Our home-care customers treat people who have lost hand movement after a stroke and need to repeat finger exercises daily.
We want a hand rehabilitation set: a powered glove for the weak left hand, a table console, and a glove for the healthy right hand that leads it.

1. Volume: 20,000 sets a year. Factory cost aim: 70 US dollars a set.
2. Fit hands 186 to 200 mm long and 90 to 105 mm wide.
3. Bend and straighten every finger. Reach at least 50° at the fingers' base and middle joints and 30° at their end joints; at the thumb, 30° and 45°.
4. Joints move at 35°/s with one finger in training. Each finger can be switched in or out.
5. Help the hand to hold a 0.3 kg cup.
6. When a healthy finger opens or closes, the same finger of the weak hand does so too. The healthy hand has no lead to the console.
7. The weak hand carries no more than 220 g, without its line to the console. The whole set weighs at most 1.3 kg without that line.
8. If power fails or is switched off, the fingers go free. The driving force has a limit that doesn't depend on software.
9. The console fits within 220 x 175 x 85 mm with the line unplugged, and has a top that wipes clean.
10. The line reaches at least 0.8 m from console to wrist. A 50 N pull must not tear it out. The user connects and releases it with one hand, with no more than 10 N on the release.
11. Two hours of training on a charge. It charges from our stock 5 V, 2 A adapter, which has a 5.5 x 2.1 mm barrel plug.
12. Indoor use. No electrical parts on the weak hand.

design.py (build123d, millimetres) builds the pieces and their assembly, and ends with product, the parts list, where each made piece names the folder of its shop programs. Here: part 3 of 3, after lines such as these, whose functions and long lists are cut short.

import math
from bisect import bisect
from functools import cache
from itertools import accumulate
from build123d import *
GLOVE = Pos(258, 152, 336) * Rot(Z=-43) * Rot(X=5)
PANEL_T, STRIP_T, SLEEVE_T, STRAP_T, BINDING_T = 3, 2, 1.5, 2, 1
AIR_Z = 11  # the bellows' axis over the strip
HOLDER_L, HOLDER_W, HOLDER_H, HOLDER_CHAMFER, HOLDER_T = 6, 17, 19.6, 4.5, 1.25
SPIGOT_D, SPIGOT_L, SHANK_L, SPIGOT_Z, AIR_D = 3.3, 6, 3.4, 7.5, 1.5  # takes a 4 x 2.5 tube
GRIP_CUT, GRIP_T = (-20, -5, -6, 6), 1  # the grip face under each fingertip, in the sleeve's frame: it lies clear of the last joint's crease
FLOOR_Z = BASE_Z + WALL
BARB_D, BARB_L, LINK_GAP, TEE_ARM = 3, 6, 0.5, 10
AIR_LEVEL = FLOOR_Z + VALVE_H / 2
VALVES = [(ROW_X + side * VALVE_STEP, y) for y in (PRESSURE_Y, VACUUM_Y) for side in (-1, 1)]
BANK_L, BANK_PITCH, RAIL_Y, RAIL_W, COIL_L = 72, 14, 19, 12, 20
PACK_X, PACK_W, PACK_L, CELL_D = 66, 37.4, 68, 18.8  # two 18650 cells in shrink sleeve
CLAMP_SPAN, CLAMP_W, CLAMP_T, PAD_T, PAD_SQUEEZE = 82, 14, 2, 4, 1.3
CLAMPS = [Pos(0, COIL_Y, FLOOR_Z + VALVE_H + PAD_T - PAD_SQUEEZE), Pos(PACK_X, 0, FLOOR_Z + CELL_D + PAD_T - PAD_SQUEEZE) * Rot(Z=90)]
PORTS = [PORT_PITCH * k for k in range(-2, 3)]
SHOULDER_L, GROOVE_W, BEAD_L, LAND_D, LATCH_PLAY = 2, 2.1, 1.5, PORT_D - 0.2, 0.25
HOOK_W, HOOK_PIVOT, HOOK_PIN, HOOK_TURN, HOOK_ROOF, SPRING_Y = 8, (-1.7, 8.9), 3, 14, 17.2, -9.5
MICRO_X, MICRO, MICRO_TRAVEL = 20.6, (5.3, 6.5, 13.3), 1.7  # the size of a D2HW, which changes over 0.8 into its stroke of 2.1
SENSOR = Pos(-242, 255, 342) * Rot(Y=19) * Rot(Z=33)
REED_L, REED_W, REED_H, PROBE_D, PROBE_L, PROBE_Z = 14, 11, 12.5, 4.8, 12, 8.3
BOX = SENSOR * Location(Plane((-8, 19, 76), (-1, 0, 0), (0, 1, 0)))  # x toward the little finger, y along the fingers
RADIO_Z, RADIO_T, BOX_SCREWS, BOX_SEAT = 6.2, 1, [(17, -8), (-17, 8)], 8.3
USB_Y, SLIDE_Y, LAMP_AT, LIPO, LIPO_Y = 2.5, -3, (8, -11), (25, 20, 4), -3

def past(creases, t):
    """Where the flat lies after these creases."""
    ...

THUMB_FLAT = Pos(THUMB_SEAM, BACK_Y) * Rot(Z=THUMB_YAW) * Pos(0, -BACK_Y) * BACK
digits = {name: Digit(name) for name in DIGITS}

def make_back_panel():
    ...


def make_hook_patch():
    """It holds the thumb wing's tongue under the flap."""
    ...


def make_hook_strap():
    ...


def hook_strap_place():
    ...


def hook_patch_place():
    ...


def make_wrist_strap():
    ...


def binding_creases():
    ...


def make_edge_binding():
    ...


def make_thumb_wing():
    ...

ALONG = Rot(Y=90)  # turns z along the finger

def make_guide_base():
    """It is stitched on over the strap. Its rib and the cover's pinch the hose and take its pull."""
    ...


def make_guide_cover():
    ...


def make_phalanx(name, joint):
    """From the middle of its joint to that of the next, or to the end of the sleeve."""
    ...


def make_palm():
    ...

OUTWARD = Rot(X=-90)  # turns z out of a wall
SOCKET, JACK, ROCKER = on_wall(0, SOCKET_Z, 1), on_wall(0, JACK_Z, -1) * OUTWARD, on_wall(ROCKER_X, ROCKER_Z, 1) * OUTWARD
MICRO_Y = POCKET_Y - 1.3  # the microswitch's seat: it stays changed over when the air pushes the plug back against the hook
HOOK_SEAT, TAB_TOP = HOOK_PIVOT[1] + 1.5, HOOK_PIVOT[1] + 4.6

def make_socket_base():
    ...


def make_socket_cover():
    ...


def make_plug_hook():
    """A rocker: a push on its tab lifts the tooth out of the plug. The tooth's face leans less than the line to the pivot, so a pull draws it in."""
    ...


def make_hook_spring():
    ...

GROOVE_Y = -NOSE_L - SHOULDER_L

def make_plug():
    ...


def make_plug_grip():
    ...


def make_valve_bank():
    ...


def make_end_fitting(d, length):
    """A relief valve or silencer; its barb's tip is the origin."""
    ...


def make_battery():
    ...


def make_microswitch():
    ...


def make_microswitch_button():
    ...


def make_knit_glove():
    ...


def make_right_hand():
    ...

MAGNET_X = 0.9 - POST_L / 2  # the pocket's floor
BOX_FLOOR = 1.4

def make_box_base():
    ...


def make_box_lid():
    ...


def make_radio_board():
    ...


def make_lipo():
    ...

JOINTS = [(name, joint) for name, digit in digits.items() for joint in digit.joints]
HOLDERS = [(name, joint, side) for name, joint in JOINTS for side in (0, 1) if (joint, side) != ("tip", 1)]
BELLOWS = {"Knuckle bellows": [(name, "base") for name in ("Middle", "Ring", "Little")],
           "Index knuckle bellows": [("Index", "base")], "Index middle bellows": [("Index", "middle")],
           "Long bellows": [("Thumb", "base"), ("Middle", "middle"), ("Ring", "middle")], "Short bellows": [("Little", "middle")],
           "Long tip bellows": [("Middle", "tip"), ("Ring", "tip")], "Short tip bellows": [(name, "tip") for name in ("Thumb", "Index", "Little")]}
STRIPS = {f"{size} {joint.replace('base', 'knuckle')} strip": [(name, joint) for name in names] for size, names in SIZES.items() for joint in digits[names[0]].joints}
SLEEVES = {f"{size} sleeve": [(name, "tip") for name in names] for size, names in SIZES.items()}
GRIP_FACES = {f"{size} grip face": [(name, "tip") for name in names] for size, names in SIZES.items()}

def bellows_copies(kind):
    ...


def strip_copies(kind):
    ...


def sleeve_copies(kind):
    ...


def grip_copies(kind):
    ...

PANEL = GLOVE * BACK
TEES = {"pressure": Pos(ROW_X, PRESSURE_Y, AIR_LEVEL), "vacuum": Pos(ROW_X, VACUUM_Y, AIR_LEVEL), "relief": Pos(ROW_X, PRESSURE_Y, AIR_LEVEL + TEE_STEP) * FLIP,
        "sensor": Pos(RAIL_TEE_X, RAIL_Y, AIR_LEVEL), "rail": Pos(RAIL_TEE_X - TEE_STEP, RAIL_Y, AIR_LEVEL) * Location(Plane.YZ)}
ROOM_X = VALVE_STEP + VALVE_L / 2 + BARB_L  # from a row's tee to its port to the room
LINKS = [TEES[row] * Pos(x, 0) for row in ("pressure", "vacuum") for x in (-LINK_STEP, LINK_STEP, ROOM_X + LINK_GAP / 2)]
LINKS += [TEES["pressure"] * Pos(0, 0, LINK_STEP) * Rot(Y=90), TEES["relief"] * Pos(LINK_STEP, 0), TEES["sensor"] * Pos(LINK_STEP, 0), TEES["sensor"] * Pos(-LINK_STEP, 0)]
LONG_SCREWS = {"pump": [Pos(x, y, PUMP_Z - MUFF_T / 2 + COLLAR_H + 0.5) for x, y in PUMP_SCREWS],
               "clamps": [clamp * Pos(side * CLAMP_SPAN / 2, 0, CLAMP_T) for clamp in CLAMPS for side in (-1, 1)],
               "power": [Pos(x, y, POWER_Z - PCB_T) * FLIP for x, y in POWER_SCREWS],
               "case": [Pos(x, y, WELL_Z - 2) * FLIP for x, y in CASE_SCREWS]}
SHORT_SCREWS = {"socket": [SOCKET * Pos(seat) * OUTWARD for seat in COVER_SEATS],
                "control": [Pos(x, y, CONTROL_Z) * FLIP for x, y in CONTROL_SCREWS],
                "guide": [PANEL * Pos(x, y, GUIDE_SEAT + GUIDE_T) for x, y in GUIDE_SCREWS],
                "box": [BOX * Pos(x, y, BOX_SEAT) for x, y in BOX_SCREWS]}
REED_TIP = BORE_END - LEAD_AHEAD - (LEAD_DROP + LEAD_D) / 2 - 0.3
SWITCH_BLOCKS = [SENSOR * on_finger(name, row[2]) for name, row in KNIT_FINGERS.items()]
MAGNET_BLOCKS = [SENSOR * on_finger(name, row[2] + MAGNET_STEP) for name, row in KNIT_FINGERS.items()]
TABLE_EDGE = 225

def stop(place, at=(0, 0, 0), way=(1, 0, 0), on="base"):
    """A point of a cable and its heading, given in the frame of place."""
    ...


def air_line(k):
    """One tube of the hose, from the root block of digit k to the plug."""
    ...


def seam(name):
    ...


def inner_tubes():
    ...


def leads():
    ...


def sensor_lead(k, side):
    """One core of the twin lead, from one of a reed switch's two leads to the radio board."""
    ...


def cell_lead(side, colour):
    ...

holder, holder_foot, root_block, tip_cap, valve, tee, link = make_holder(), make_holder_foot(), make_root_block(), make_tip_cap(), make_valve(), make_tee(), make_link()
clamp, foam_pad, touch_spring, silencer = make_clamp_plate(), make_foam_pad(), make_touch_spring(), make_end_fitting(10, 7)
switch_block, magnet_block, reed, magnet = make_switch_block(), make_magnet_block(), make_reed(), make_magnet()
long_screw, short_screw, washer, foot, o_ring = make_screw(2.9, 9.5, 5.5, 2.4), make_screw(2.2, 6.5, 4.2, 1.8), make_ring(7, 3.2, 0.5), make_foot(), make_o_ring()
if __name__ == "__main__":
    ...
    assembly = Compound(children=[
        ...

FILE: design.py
        *[place * Pos(0, 0, -0.5) * washer for place in LONG_SCREWS["pump"]],  # Washer
        Pos(0, RAIL_Y, AIR_LEVEL) * make_valve_bank(),  # Valve bank-1
        *[Pos(x, y, AIR_LEVEL) * valve for x, y in VALVES],  # Valve
        *[place * tee for place in TEES.values()],  # Tee
        *[place * link for place in LINKS],  # Link tube
        *[TEES[row] * Pos(ROOM_X + LINK_GAP, 0) * silencer for row in ("pressure", "vacuum")],  # Silencer
        TEES["relief"] * Pos(TEE_ARM + LINK_GAP, 0) * make_end_fitting(9, 16),  # Relief valve-1
        Pos(PACK_X, 0, FLOOR_Z + CELL_D / 2) * make_battery(),  # Battery-1
        *[place * clamp for place in CLAMPS],  # Clamp plate
        *[place * Pos(x, 0, -PAD_T) * foam_pad for place in CLAMPS for x in (-20, 20)],  # Foam pad
        SOCKET * make_socket_base(),  # Socket base-1
        SOCKET * make_socket_cover(),  # Socket cover-1
        SOCKET * make_plug_hook(),  # Plug hook-1
        SOCKET * Pos(0, SPRING_Y, HOOK_SEAT) * make_hook_spring(),  # Hook spring-1
        SOCKET * Pos(MICRO_X, MICRO_Y) * make_microswitch(),  # Microswitch-1
        SOCKET * Pos(MICRO_X, MICRO_Y) * make_microswitch_button(),  # Microswitch button-1
        SOCKET * make_plug(),  # Plug-1
        SOCKET * make_plug_grip(),  # Plug grip-1
        *[SOCKET * Pos(x, GROOVE_Y - GROOVE_W / 2) * OUTWARD * o_ring for x in PORTS],  # O-ring
        *[place * long_screw for places in LONG_SCREWS.values() for place in places],  # Long screw
        *[place * short_screw for places in SHORT_SCREWS.values() for place in places],  # Short screw
        PANEL * make_back_panel(),  # Back panel-1
        GLOVE * THUMB_FLAT * make_thumb_wing(),  # Thumb wing-1
        PANEL * Pos(0, 0, STRAP_T) * make_wrist_strap(),  # Wrist strap-1
        PANEL * hook_patch_place() * make_hook_patch(),  # Hook patch-1
        PANEL * hook_strap_place() * make_hook_strap(),  # Hook strap-1
        PANEL * Pos(0, 0, BINDING_T) * past(binding_creases()[:1], BINDING_T) * make_edge_binding(),  # Edge binding-1
        PANEL * make_guide_base(),  # Guide base-1
        PANEL * make_guide_cover(),  # Guide cover-1
        *[digit.place * root_block for digit in digits.values()],  # Root block
        *[digits[name].place * digits[name].holder(joint, side) * holder_foot for name, joint, side in HOLDERS],  # Holder foot
        *[digits[name].place * digits[name].holder(joint, side) * holder for name, joint, side in HOLDERS],  # Holder
        *[digit.place * digit.holder("tip", 1) * Pos(-HOLDER_L / 2, 0) * tip_cap for digit in digits.values()],  # Tip cap
        *[place * piece for place, piece in bellows_copies("Knuckle bellows")],  # Knuckle bellows
        *[place * piece for place, piece in bellows_copies("Index knuckle bellows")],  # Index knuckle bellows
        *[place * piece for place, piece in bellows_copies("Index middle bellows")],  # Index middle bellows
        *[place * piece for place, piece in bellows_copies("Long bellows")],  # Long bellows
        *[place * piece for place, piece in bellows_copies("Short bellows")],  # Short bellows
        *[place * piece for place, piece in bellows_copies("Long tip bellows")],  # Long tip bellows
        *[place * piece for place, piece in bellows_copies("Short tip bellows")],  # Short tip bellows
        *[place * piece for place, piece in strip_copies("Thumb knuckle strip")],  # Thumb knuckle strip
        *[place * piece for place, piece in strip_copies("Thumb tip strip")],  # Thumb tip strip
        *[place * piece for place, piece in strip_copies("Index knuckle strip")],  # Index knuckle strip
        *[place * piece for place, piece in strip_copies("Index middle strip")],  # Index middle strip
        *[place * piece for place, piece in strip_copies("Index tip strip")],  # Index tip strip
        *[place * piece for place, piece in strip_copies("Long knuckle strip")],  # Long knuckle strip
        *[place * piece for place, piece in strip_copies("Long middle strip")],  # Long middle strip
        *[place * piece for place, piece in strip_copies("Long tip strip")],  # Long tip strip
        *[place * piece for place, piece in strip_copies("Little knuckle strip")],  # Little knuckle strip
        *[place * piece for place, piece in strip_copies("Little middle strip")],  # Little middle strip
        *[place * piece for place, piece in strip_copies("Little tip strip")],  # Little tip strip
        *[place * piece for place, piece in sleeve_copies("Thumb sleeve")],  # Thumb sleeve
        *[place * piece for place, piece in sleeve_copies("Index sleeve")],  # Index sleeve
        *[place * piece for place, piece in sleeve_copies("Long sleeve")],  # Long sleeve
        *[place * piece for place, piece in sleeve_copies("Little sleeve")],  # Little sleeve
        *[place * piece for place, piece in grip_copies("Thumb grip face")],  # Thumb grip face
        *[place * piece for place, piece in grip_copies("Index grip face")],  # Index grip face
        *[place * piece for place, piece in grip_copies("Long grip face")],  # Long grip face
        *[place * piece for place, piece in grip_copies("Little grip face")],  # Little grip face
        GLOVE * make_palm(),  # Left palm-1
        digits["Thumb"].place * make_phalanx("Thumb", "base"),  # Thumb base phalanx-1
        digits["Thumb"].place * make_phalanx("Thumb", "tip"),  # Thumb tip phalanx-1
        digits["Index"].place * make_phalanx("Index", "base"),  # Index base phalanx-1
        digits["Index"].place * make_phalanx("Index", "middle"),  # Index middle phalanx-1
        digits["Index"].place * make_phalanx("Index", "tip"),  # Index tip phalanx-1
        digits["Middle"].place * make_phalanx("Middle", "base"),  # Middle base phalanx-1
        digits["Middle"].place * make_phalanx("Middle", "middle"),  # Middle middle phalanx-1
        digits["Middle"].place * make_phalanx("Middle", "tip"),  # Middle tip phalanx-1
        digits["Ring"].place * make_phalanx("Ring", "base"),  # Ring base phalanx-1
        digits["Ring"].place * make_phalanx("Ring", "middle"),  # Ring middle phalanx-1
        digits["Ring"].place * make_phalanx("Ring", "tip"),  # Ring tip phalanx-1
        digits["Little"].place * make_phalanx("Little", "base"),  # Little base phalanx-1
        digits["Little"].place * make_phalanx("Little", "middle"),  # Little middle phalanx-1
        digits["Little"].place * make_phalanx("Little", "tip"),  # Little tip phalanx-1
        SENSOR * make_right_hand(),  # Right hand-1
        SENSOR * make_knit_glove(),  # Knitted glove-1
        *[place * switch_block for place in SWITCH_BLOCKS],  # Switch block
        *[place * Pos(REED_TIP, 0, PROBE_Z) * ALONG * reed for place in SWITCH_BLOCKS],  # Reed switch
        *[place * magnet_block for place in MAGNET_BLOCKS],  # Magnet block
        *[place * Pos(MAGNET_X, 0, PROBE_Z) * ALONG * magnet for place in MAGNET_BLOCKS],  # Magnet
        BOX * make_box_base(),  # Box base-1
        BOX * make_box_lid(),  # Box lid-1
        BOX * Pos(0, 0, RADIO_Z) * make_radio_board(),  # Radio board-1
        BOX * Pos(0, LIPO_Y, BOX_FLOOR) * make_lipo(),  # Sensor cell-1
    ])

    def copies(kind, *numbers):
        return [f"{kind}-{k}" for k in numbers]

    def first(kind, count):
        return copies(kind, *range(1, count + 1))

    def numbered(kind, table):
        """The copies of a screw, by what they hold."""
        ends = list(accumulate(map(len, table.values()), initial=0))
        return {key: copies(kind, *range(a + 1, b + 1)) for key, a, b in zip(table, ends, ends[1:])}

    def by_joint(table):
        return {joint: f"{kind}-{k + 1}" for kind, joints in table.items() for k, joint in enumerate(joints)}

    def heading(place, way=(0, 0, 1)):
        return stop(place, way=way)[2]

    def put(what, way=(0, 0, 1), travel=80, place=Location()):
        return {"put": [what] if isinstance(what, str) else what, "from": heading(place, way), "travel": travel}

    def group(name, start, *steps):
        return {"group": name, "steps": [{"put": [start] if isinstance(start, str) else start}, *steps]}

    def made(name, material, finish, **more):
        return {name: {"folder": name.lower().replace(" ", "_"), "material": material, "finish": finish, **more}}

    def bought(name, what, **more):
        return {name: {"bought": what, **more}}

    long_screws, short_screws = numbered("Long screw", LONG_SCREWS), numbered("Short screw", SHORT_SCREWS)
    bellows, strips, sleeves, grips = by_joint(BELLOWS), by_joint(STRIPS), by_joint(SLEEVES), by_joint(GRIP_FACES)
    phalanges = {(name, joint): f"{name} {joint} phalanx-1" for name, joint in JOINTS}
    TURQUOISE, BLACK, SKIN = "#17bcc4", "#1b1c20 plastic", "#dcae98 plastic"
    pieces = {}
    for entry in [
        made("Tub", "ABS", TURQUOISE + " plastic"), made("Trim", "ABS", "chrome"), made("Upper shell", "ABS", "#26272c plastic"), made("Top panel", "PC", "#101114 plastic"),
        made("Light mask", "ABS", BLACK), made("Control board", "FR4", "green plastic"), made("Power board", "FR4", "green plastic"), made("Radio board", "FR4", "green plastic"),
        made("Touch spring", "stainless steel 304", "tin"), made("Hook spring", "stainless steel 304", "stainless steel"),
        made("Pump sleeve", "rubber EPDM", "black rubber"), made("Clamp plate", "ABS", BLACK), made("Foam pad", "foam", "dark grey foam"),
        made("Socket base", "ABS", BLACK), made("Socket cover", "ABS", BLACK), made("Plug hook", "acetal (POM)", "dark grey plastic"), made("Plug", "ABS", BLACK), made("Plug grip", "ABS", BLACK),
        made("Back panel", "fabric", "#1d1c25 fabric"), made("Thumb wing", "fabric", "#1d1c25 fabric"), made("Wrist strap", "fabric", "#121214 fabric"), made("Edge binding", "fabric", "#121214 fabric"),
        made("Hook patch", "fabric", "#121214 fabric"), made("Hook strap", "fabric", "#121214 fabric"),
        made("Guide base", "PA6", BLACK), made("Guide cover", "ABS", BLACK), made("Root block", "ABS", BLACK), made("Tip cap", "ABS", BLACK),
        made("Holder", "PA6", BLACK), made("Holder foot", "PA6", BLACK),
        *(made(kind, "PVC", "black rubber", flexible=True) for kind in BELLOWS),  # plasticised, 85 Shore A
        *(made(kind, "fabric", "#17171b fabric" if "knuckle" in kind else "#20ccd2 fabric") for kind in STRIPS | SLEEVES),
        *(made(kind, "fabric", "black rubber") for kind in GRIP_FACES),  # cloth with a rubber face
        made("Switch block", "PA6", BLACK), made("Magnet block", "PA6", BLACK), made("Box base", "ABS", "white plastic"), made("Box lid", "ABS", "white plastic"),
        bought("Charging jack", "JACK 5.5x2.1", finish=BLACK), bought("Jack nut", "ISO4035 M8x1"), bought("Power switch", "SWITCH rocker"), bought("Foot", "FOOT 10x3"),
        bought("Long screw", "TAPPING 2.9x9.5"), bought("Short screw", "TAPPING 2.2x6.5"), bought("Washer", "ISO7089 M3"), bought("O-ring", "ORING 3x1.5"), bought("Magnet", "MAGNET 5x3"),
        bought("Pump", "diaphragm air pump 7.4 V 3.5 W, 6 l/min, +130 / -60 kPa", finish="steel", grams=150),
        bought("Valve bank", "five-gang solenoid valve 2/2, normally open, 7.4 V 0.9 W each, holds at half voltage", finish="zinc steel", grams=85),
        bought("Valve", "solenoid valve 2/2, normally open, 7.4 V 0.9 W, holds at half voltage", finish="zinc steel", grams=13),
        bought("Tee", "barbed tee for 2.5 mm tube", material="acetal (POM)", finish="white plastic"),
        bought("Link tube", "silicone tube 4 x 2.5, 12 long", material="silicone", finish="#dfe3e0 rubber"),
        bought("Silencer", "porous air silencer with barb", material="PP", finish="white plastic"),
        bought("Relief valve", "relief valve 120 kPa with barb", finish="brass", grams=5),
        bought("Battery", "lithium-ion pack, two 18650, 7.4 V 2600 mAh, with protection board and thermistor (100k, B 4100)", finish="#2f62c4 plastic", grams=98),
        bought("Microswitch", "subminiature microswitch, 2.1 mm stroke, 24 V 1 A", finish=BLACK, grams=0.9), bought("Microswitch button", "subminiature microswitch, 2.1 mm stroke, 24 V 1 A", finish="red plastic", grams=0.1),
        bought("Reed switch", "reed switch 2 x 14, 15 to 20 AT, 100 V 0.5 A", material="glass", finish="clear"),
        bought("Sensor cell", "lithium-polymer cell 402025, 3.7 V 150 mAh, with protection board and thermistor", finish="aluminium", grams=4),
        bought("Knitted glove", "seamless knitted glove, size L", material="fabric", finish="#2a2a42 fabric"),
        bought("Right hand", "the wearer's right hand", prop=True, material="silicone", finish=SKIN),
        *(bought(copy[:-2], "the wearer's left hand", prop=True, material="silicone", finish=SKIN) for copy in ["Left palm-1", *phalanges.values()]),
    ]:
        pieces |= entry

    # At the cut-off of 0.97 bar a bellows pushes with 17.8 N, and with 15 N when its folds are drawn out to a full curl; 12 mm over the strip that is 0.21 and 0.18 N m.
    # The strips are neoprene, which 12 N stretch by a quarter: the 34 mm that the back of a curled finger gains.
    # At -0.55 bar a bellows pulls with 9.4 N, 22 mm over the knuckles: 0.2 N m to open, and 0.16 on the index. Its crests meet 15 degrees past straight.
    bodies = {"base": [], "plug": ["Plug-1", "Plug grip-1", *first("O-ring", 5)], "hook": ["Plug hook-1"], "button": ["Microswitch button-1"]}
    joints, drives, slings, tools, flows, joins, digit_steps = [], [], [], [], [], [], []

    for k, (name, digit) in enumerate(digits.items()):
        root, cap, sleeve, grip, ground = f"Root block-{k + 1}", f"Tip cap-{k + 1}", sleeves[name, "tip"], grips[name, "tip"], "Thumb wing-1" if name == "Thumb" else "Back panel-1"
        cloths, end = [strips[name, joint] for joint in digit.joints], digit.place * digit.holder("tip", 1)
        on, behind, under, seams, chain, snaps = "base", root, [ground], [], [], []
        for joint, (_, bend, (low, high)) in digit.joints.items():
            link_name, fold, strip = f"{name} {joint}".lower(), bellows[name, joint], strips[name, joint]
            seats = {n + 1: digit.place * digit.holder(joint, row[2]) for n, row in enumerate(HOLDERS) if row[:2] == (name, joint)}
            feet, knuckle = copies("Holder foot", *seats), digit.place * digit.knuckle(joint)
            bodies[link_name] = [fold, strip, *feet, *copies("Holder", *seats), phalanges[name, joint]]
            joints.append({"name": link_name, "type": "hinge", "on": on, "moves": link_name, "at": stop(knuckle)[1], "axis": heading(knuckle, (0, 1, 0)), "range": [low - bend, high - bend], "flexes": fold})
            drives.append({"joint": link_name, "by": [behind, fold], "rated": 0.18, "peak": 0.21, "speed": 35})
            slings.append([strip, on, link_name])
            joins += [[behind, fold, "glue"], *([copy, strip, "sew"] for copy in under + feet), *([f"Holder-{n}", f"Holder foot-{n}", "snap"] for n in seats)]
            seams += [put(strip, (0, 0, -1), 20, digit.place * digit.holder(joint, -1))] * (joint != "base") + [put(f"Holder foot-{n}", travel=10, place=seat) for n, seat in seats.items()]
            chain.append(put(fold, (1, 0, 0), 20, digit.place * digit.holder(joint, -1)))
            snaps += [put(f"Holder-{n}", travel=25, place=seat) for n, seat in seats.items()]
            last, on, behind, under = on, link_name, fold, [feet[-1], strip]
        bodies[on] += [cap, sleeve, grip]
        slings.append([sleeve, last, on])
        joins += [[root, ground, "sew"], [cap, cloths[-1], "sew"], [cap, fold, "glue"], [sleeve, cloths[-1], "sew"], [sleeve, cloths[-2], "sew"], [grip, sleeve, "sew"]]
        tools.append({"on": grip, "at": stop(digit.place * digit.sleeve_place(), (-10, 0, digit.sleeve[3] + GRIP_T))[1], "payload_kg": 0.06})  # five digits hold a cup of 0.3 kg
        flows.append({"of": "air", "bar": 1, "in": stop(digit.place, (-SPIGOT_L / 2, 0, SPIGOT_Z))[1], "out": stop(end, (0, 0, AIR_Z))[1], "bore": 1.2})
        # The cloth is sewn first. The bellows is bonded to its root block and leak-tested, then laid on, with its tail in the cap; last the holders snap over it.
        way_in = [[length * v for v in heading(place, way)] for length, place, way in ((HOLDER_L + 1, end, (-1, 0, 0)), (90, digit.place * digit.holder("base", 1), (0, 0, 1)))]
        digit_steps += [group(f"{name} cloth".lower(), cloths[0], *seams, put(cap, travel=20, place=end),
                              group(f"{name} sleeve".lower(), sleeve, put(grip, travel=10, place=digit.place * digit.sleeve_place())),
                              put(f"@{name} sleeve".lower(), travel=40, place=digit.place * digit.sleeve_place())),
                        put(f"@{name} cloth".lower(), travel=120, place=digit.place * digit.holder("base", 0)),
                        group(f"{name} bellows".lower(), root, *chain), {"put": [f"@{name} bellows".lower()], "path": way_in}, *snaps]

    joins += [[copy, "Back panel-1", "sew"] for copy in ("Thumb wing-1", "Wrist strap-1", "Edge binding-1", "Hook patch-1", "Hook strap-1", "Guide base-1")]
    joins += [["Trim-1", "Tub-1", "glue"], ["Top panel-1", "Upper shell-1", "glue"], ["Power switch-1", "Upper shell-1", "snap"], ["Microswitch-1", "Socket base-1", "glue"], ["Plug grip-1", "Plug-1", "glue"]]
    joins += [[copy, "Tub-1", "glue"] for copy in first("Foot", 4)] + [[copy, "Tub-1", "snap"] for copy in first("Valve", 4)] + [["Pump-1", "Pump sleeve-1", "press"]]
    joins += [[copy, "Control board-1", "solder"] for copy in first("Touch spring", 5)] + [[f"Foam pad-{k + 1}", f"Clamp plate-{k // 2 + 1}", "glue"] for k in range(4)]
    linked = [("Tee-1", "Valve-1"), ("Tee-1", "Valve-2"), ("Valve-2", "Silencer-1"), ("Tee-2", "Valve-3"), ("Tee-2", "Valve-4"), ("Valve-4", "Silencer-2"),
              ("Tee-1", "Tee-3"), ("Tee-3", "Relief valve-1"), ("Valve bank-1", "Tee-4"), ("Tee-4", "Tee-5")]  # what each link tube is pushed onto
    joins += [[f"Link tube-{k + 1}", copy, "press"] for k, ends in enumerate(linked) for copy in ends]
    joins += [[f"{kind}-{k}", "Knitted glove-1", "sew"] for kind in ("Switch block", "Magnet block") for k in range(1, 6)] + [["Box base-1", "Knitted glove-1", "sew"], ["Sensor cell-1", "Box base-1", "glue"]]
    joins += [[f"{inner}-{k}", f"{outer}-{k}", "glue"] for inner, outer in (("Reed switch", "Switch block"), ("Magnet", "Magnet block")) for k in range(1, 6)]

    def pushed_on(k, way):
        return [put(f"Link tube-{k + 1}", way, 15), put(linked[k][1], way, 15)]

    left, right, down, out, into = (-1, 0, 0), (1, 0, 0), (0, 0, -1), (0, 1, 0), (0, -1, 0)
    order = [
        {"put": ["Tub-1"]},
        group("pump", "Pump-1", put("Pump sleeve-1", right, 50)), put("@pump"), put(first("Washer", 4)), put(long_screws["pump"]),
        group("bank", "Valve bank-1", *pushed_on(8, left), *pushed_on(9, left)), put("@bank"),
        group("pressure side", "Tee-1", *pushed_on(0, left), *pushed_on(1, right), *pushed_on(2, right), *pushed_on(6, (0, 0, 1)), *pushed_on(7, right)), put("@pressure side"),
        group("vacuum side", "Tee-2", *pushed_on(3, left), *pushed_on(4, right), *pushed_on(5, right)), put("@vacuum side"), put("Battery-1"),
        *(step for k in (1, 2) for step in (group(f"clamp {k}", f"Clamp plate-{k}", put(copies("Foam pad", 2 * k - 1, 2 * k), down, 10)), put(f"@clamp {k}"))),
        put(long_screws["clamps"]), put("Trim-1"),
        group("top", "Upper shell-1", put("Top panel-1", travel=10), put("Charging jack-1", travel=20, place=JACK), put("Jack nut-1", down, 14, JACK), put("Power switch-1", travel=25, place=ROCKER),
              group("socket", "Socket base-1", put(["Microswitch-1", "Microswitch button-1"], into, 15, SOCKET),
                    group("plug", "Plug-1", put(first("O-ring", 5), into, 10, SOCKET)), put("@plug", out, 30, SOCKET),
                    group("hook", "Plug hook-1", put("Hook spring-1", travel=10, place=SOCKET)), put("@hook", out, 20, SOCKET)),
              {"put": ["@socket"], "path": [[22 * v for v in heading(SOCKET, into)], [0, 0, -60]]}, put("Socket cover-1", out, 15, SOCKET), put(short_screws["socket"], out, 15, SOCKET),
              put("Light mask-1", down, 50), group("display", "Control board-1", put(first("Touch spring", 5), travel=15)), put("@display", down, 50), put(short_screws["control"], down, 50),
              put("Power board-1", down, 40), put(long_screws["power"], down, 40)),
        put("@top"), put(long_screws["case"], down, 65), put(first("Foot", 4), down, 10),
        group("glove", "Back panel-1", put("Thumb wing-1", (-1, -0.3, 0), 60, GLOVE), put("Edge binding-1", (0.3, -1, 0), 40, GLOVE), put("Hook strap-1", down, 40, GLOVE), put("Hook patch-1", (0, 0, 1), 50, GLOVE),
              put("Wrist strap-1", down, 50, GLOVE), *digit_steps,
              put("Guide base-1", travel=30, place=PANEL), put("Guide cover-1", travel=30, place=PANEL), put(short_screws["guide"], travel=20, place=PANEL)),
        put(["Left palm-1", *phalanges.values()]), put("@glove", travel=260, place=GLOVE),
        put("Plug grip-1", out, 15, SOCKET),
        group("sensor glove", "Knitted glove-1",
              *(step for k, (a, b) in enumerate(zip(SWITCH_BLOCKS, MAGNET_BLOCKS), 1) for step in (
                  group(f"magnet {k}", f"Magnet block-{k}", put(f"Magnet-{k}", right, 10, b)), put(f"@magnet {k}", travel=15, place=b),
                  group(f"switch {k}", f"Switch block-{k}", put(f"Reed switch-{k}", left, 28, a)), put(f"@switch {k}", travel=15, place=a))),
              *(put(what, travel=20, place=BOX) for what in ("Box base-1", "Sensor cell-1", "Radio board-1", "Box lid-1", short_screws["box"]))),
        put("Right hand-1"), put("@sensor glove", travel=260, place=SENSOR),
    ]

    hook_at = (0, *HOOK_PIVOT)
    joints += [{"name": "hook", "type": "hinge", "on": "base", "moves": "hook", "at": stop(SOCKET, hook_at)[1], "axis": heading(SOCKET, left), "range": [0, HOOK_TURN]},
               {"name": "plug", "type": "slide", "on": "base", "moves": "plug", "at": stop(SOCKET)[1], "axis": heading(SOCKET, out), "range": [0, 25], "comes_out": True, "after": {"hook": HOOK_TURN}},
               {"name": "plug switch", "type": "slide", "on": "base", "moves": "button", "at": stop(SOCKET, (MICRO_X, MICRO_Y, 0))[1], "axis": heading(SOCKET, out), "range": [0, MICRO_TRAVEL],
                "after": {"hook": HOOK_TURN, "plug": 2}}]

    def gesture(**bends):
        """Each digit's joints at these bends, counted from straight."""
        return {f"{name} {joint}": angle - digits[name.title()].joints[joint][1] for name, angles in bends.items() for joint, angle in zip(digits[name.title()].joints, angles)}

    OPEN = gesture(thumb=(-18, 0), index=(0, 0, 0), middle=(0, 0, 0), ring=(0, 0, 0), little=(0, 0, 0))
    GRIP = gesture(thumb=(-12, 28), index=(38, 42, 22), middle=(48, 52, 28), ring=(45, 52, 28), little=(40, 45, 25))

    for joint in joints:
        other = {"thumb": "index", "index": "thumb"}.get(joint["name"].split()[0])
        if other:
            joint["after"] = {name: angle for name, angle in OPEN.items() if name.startswith(other) and angle}

    product = {
        "name": "Pneumatic hand rehabilitation glove with console and mirror glove",
        "yearly": 20000,
        "pieces": pieces, "bodies": bodies, "joins": joins, "joints": joints, "drives": drives, "slings": slings, "tools": tools,
        "stops": [{"joint": "hook", "at": 0, "between": ["Plug hook-1", "Socket cover-1"]}],
        "springs": [{"copy": "Hook spring-1", "from": ["hook", stop(SOCKET, (0, SPRING_Y, HOOK_SEAT))[1]], "to": ["base", stop(SOCKET, (0, SPRING_Y, HOOK_ROOF))[1]]}],
        # Rails: 5 V 2 A from the jack through a fuse and a polarity guard (AO3401A) to the power board's step-up charger; 7.4 V 2 A from the battery through a 3 A fuse and the power switch; from it
        # 5 V 0.4 A (LF50: figures, lamps, pressure sensor) and 3.3 V 0.2 A (AMS1117: controller and radio). Pump: 7.4 V 0.5 A, PWM by an AO3400A, its own pair.
        # Nine valves: 0.12 A and an AO3400A each, four pairs and the bank's six-core loom. To grip, the exhaust and vacuum valves shut; to open, the pressure and intake valves;
        # a finger's own valve shuts to hold it. A valve gets full voltage for 50 ms, and is then held at 4 V, 0.3 W, by PWM that follows the battery's voltage. With one finger in
        # training, six coils take 1.9 W, the pump 3.4 and the 5 V rail 1.9: 7.2 W, which gives 2.7 hours and keeps the bank under 55 C.
        # The power switch cuts pump and valves, which then stand open and vent every finger. The pressure sensor's comparator cuts the pump at 0.97 bar;
        # it and the plug switch report through the ribbon. Sensor glove: 3.7 V 20 mA from its cell through a fuse, a twin lead to each reed switch.
        "cables": [*(air_line(k) for k in range(5)), *inner_tubes(), *leads(), *(sensor_lead(k, side) for k in range(5) for side in (-1, 1)), *map(cell_lead, (-1, 0, 1), ("red", "black", "yellow")),
                   *map(seam, digits)],
        "order": order,
        "show": [{"move": OPEN, "seconds": 1.7}, {"move": GRIP, "seconds": 1.5}, {"move": OPEN, "seconds": 1.5}, {"move": dict.fromkeys(OPEN, 0), "seconds": 1.7}],
        "stands": False, "mounted": ["Left palm-1", "Right hand-1"], "edge": [0, 1, TABLE_EDGE],
        "spec": {"grams": 1110, "volts": 7.4, "watts": 7.2, "run_hours": 2, "flows": flows,
                 "loads": [*({"in": copy, "bar": 1.2} for copy in ("Socket base-1", "Plug-1", "Root block-4", bellows["Ring", "base"])), {"joint": "plug", "newtons": 50}, {"joint": "hook", "newtons": 30}]},
    }
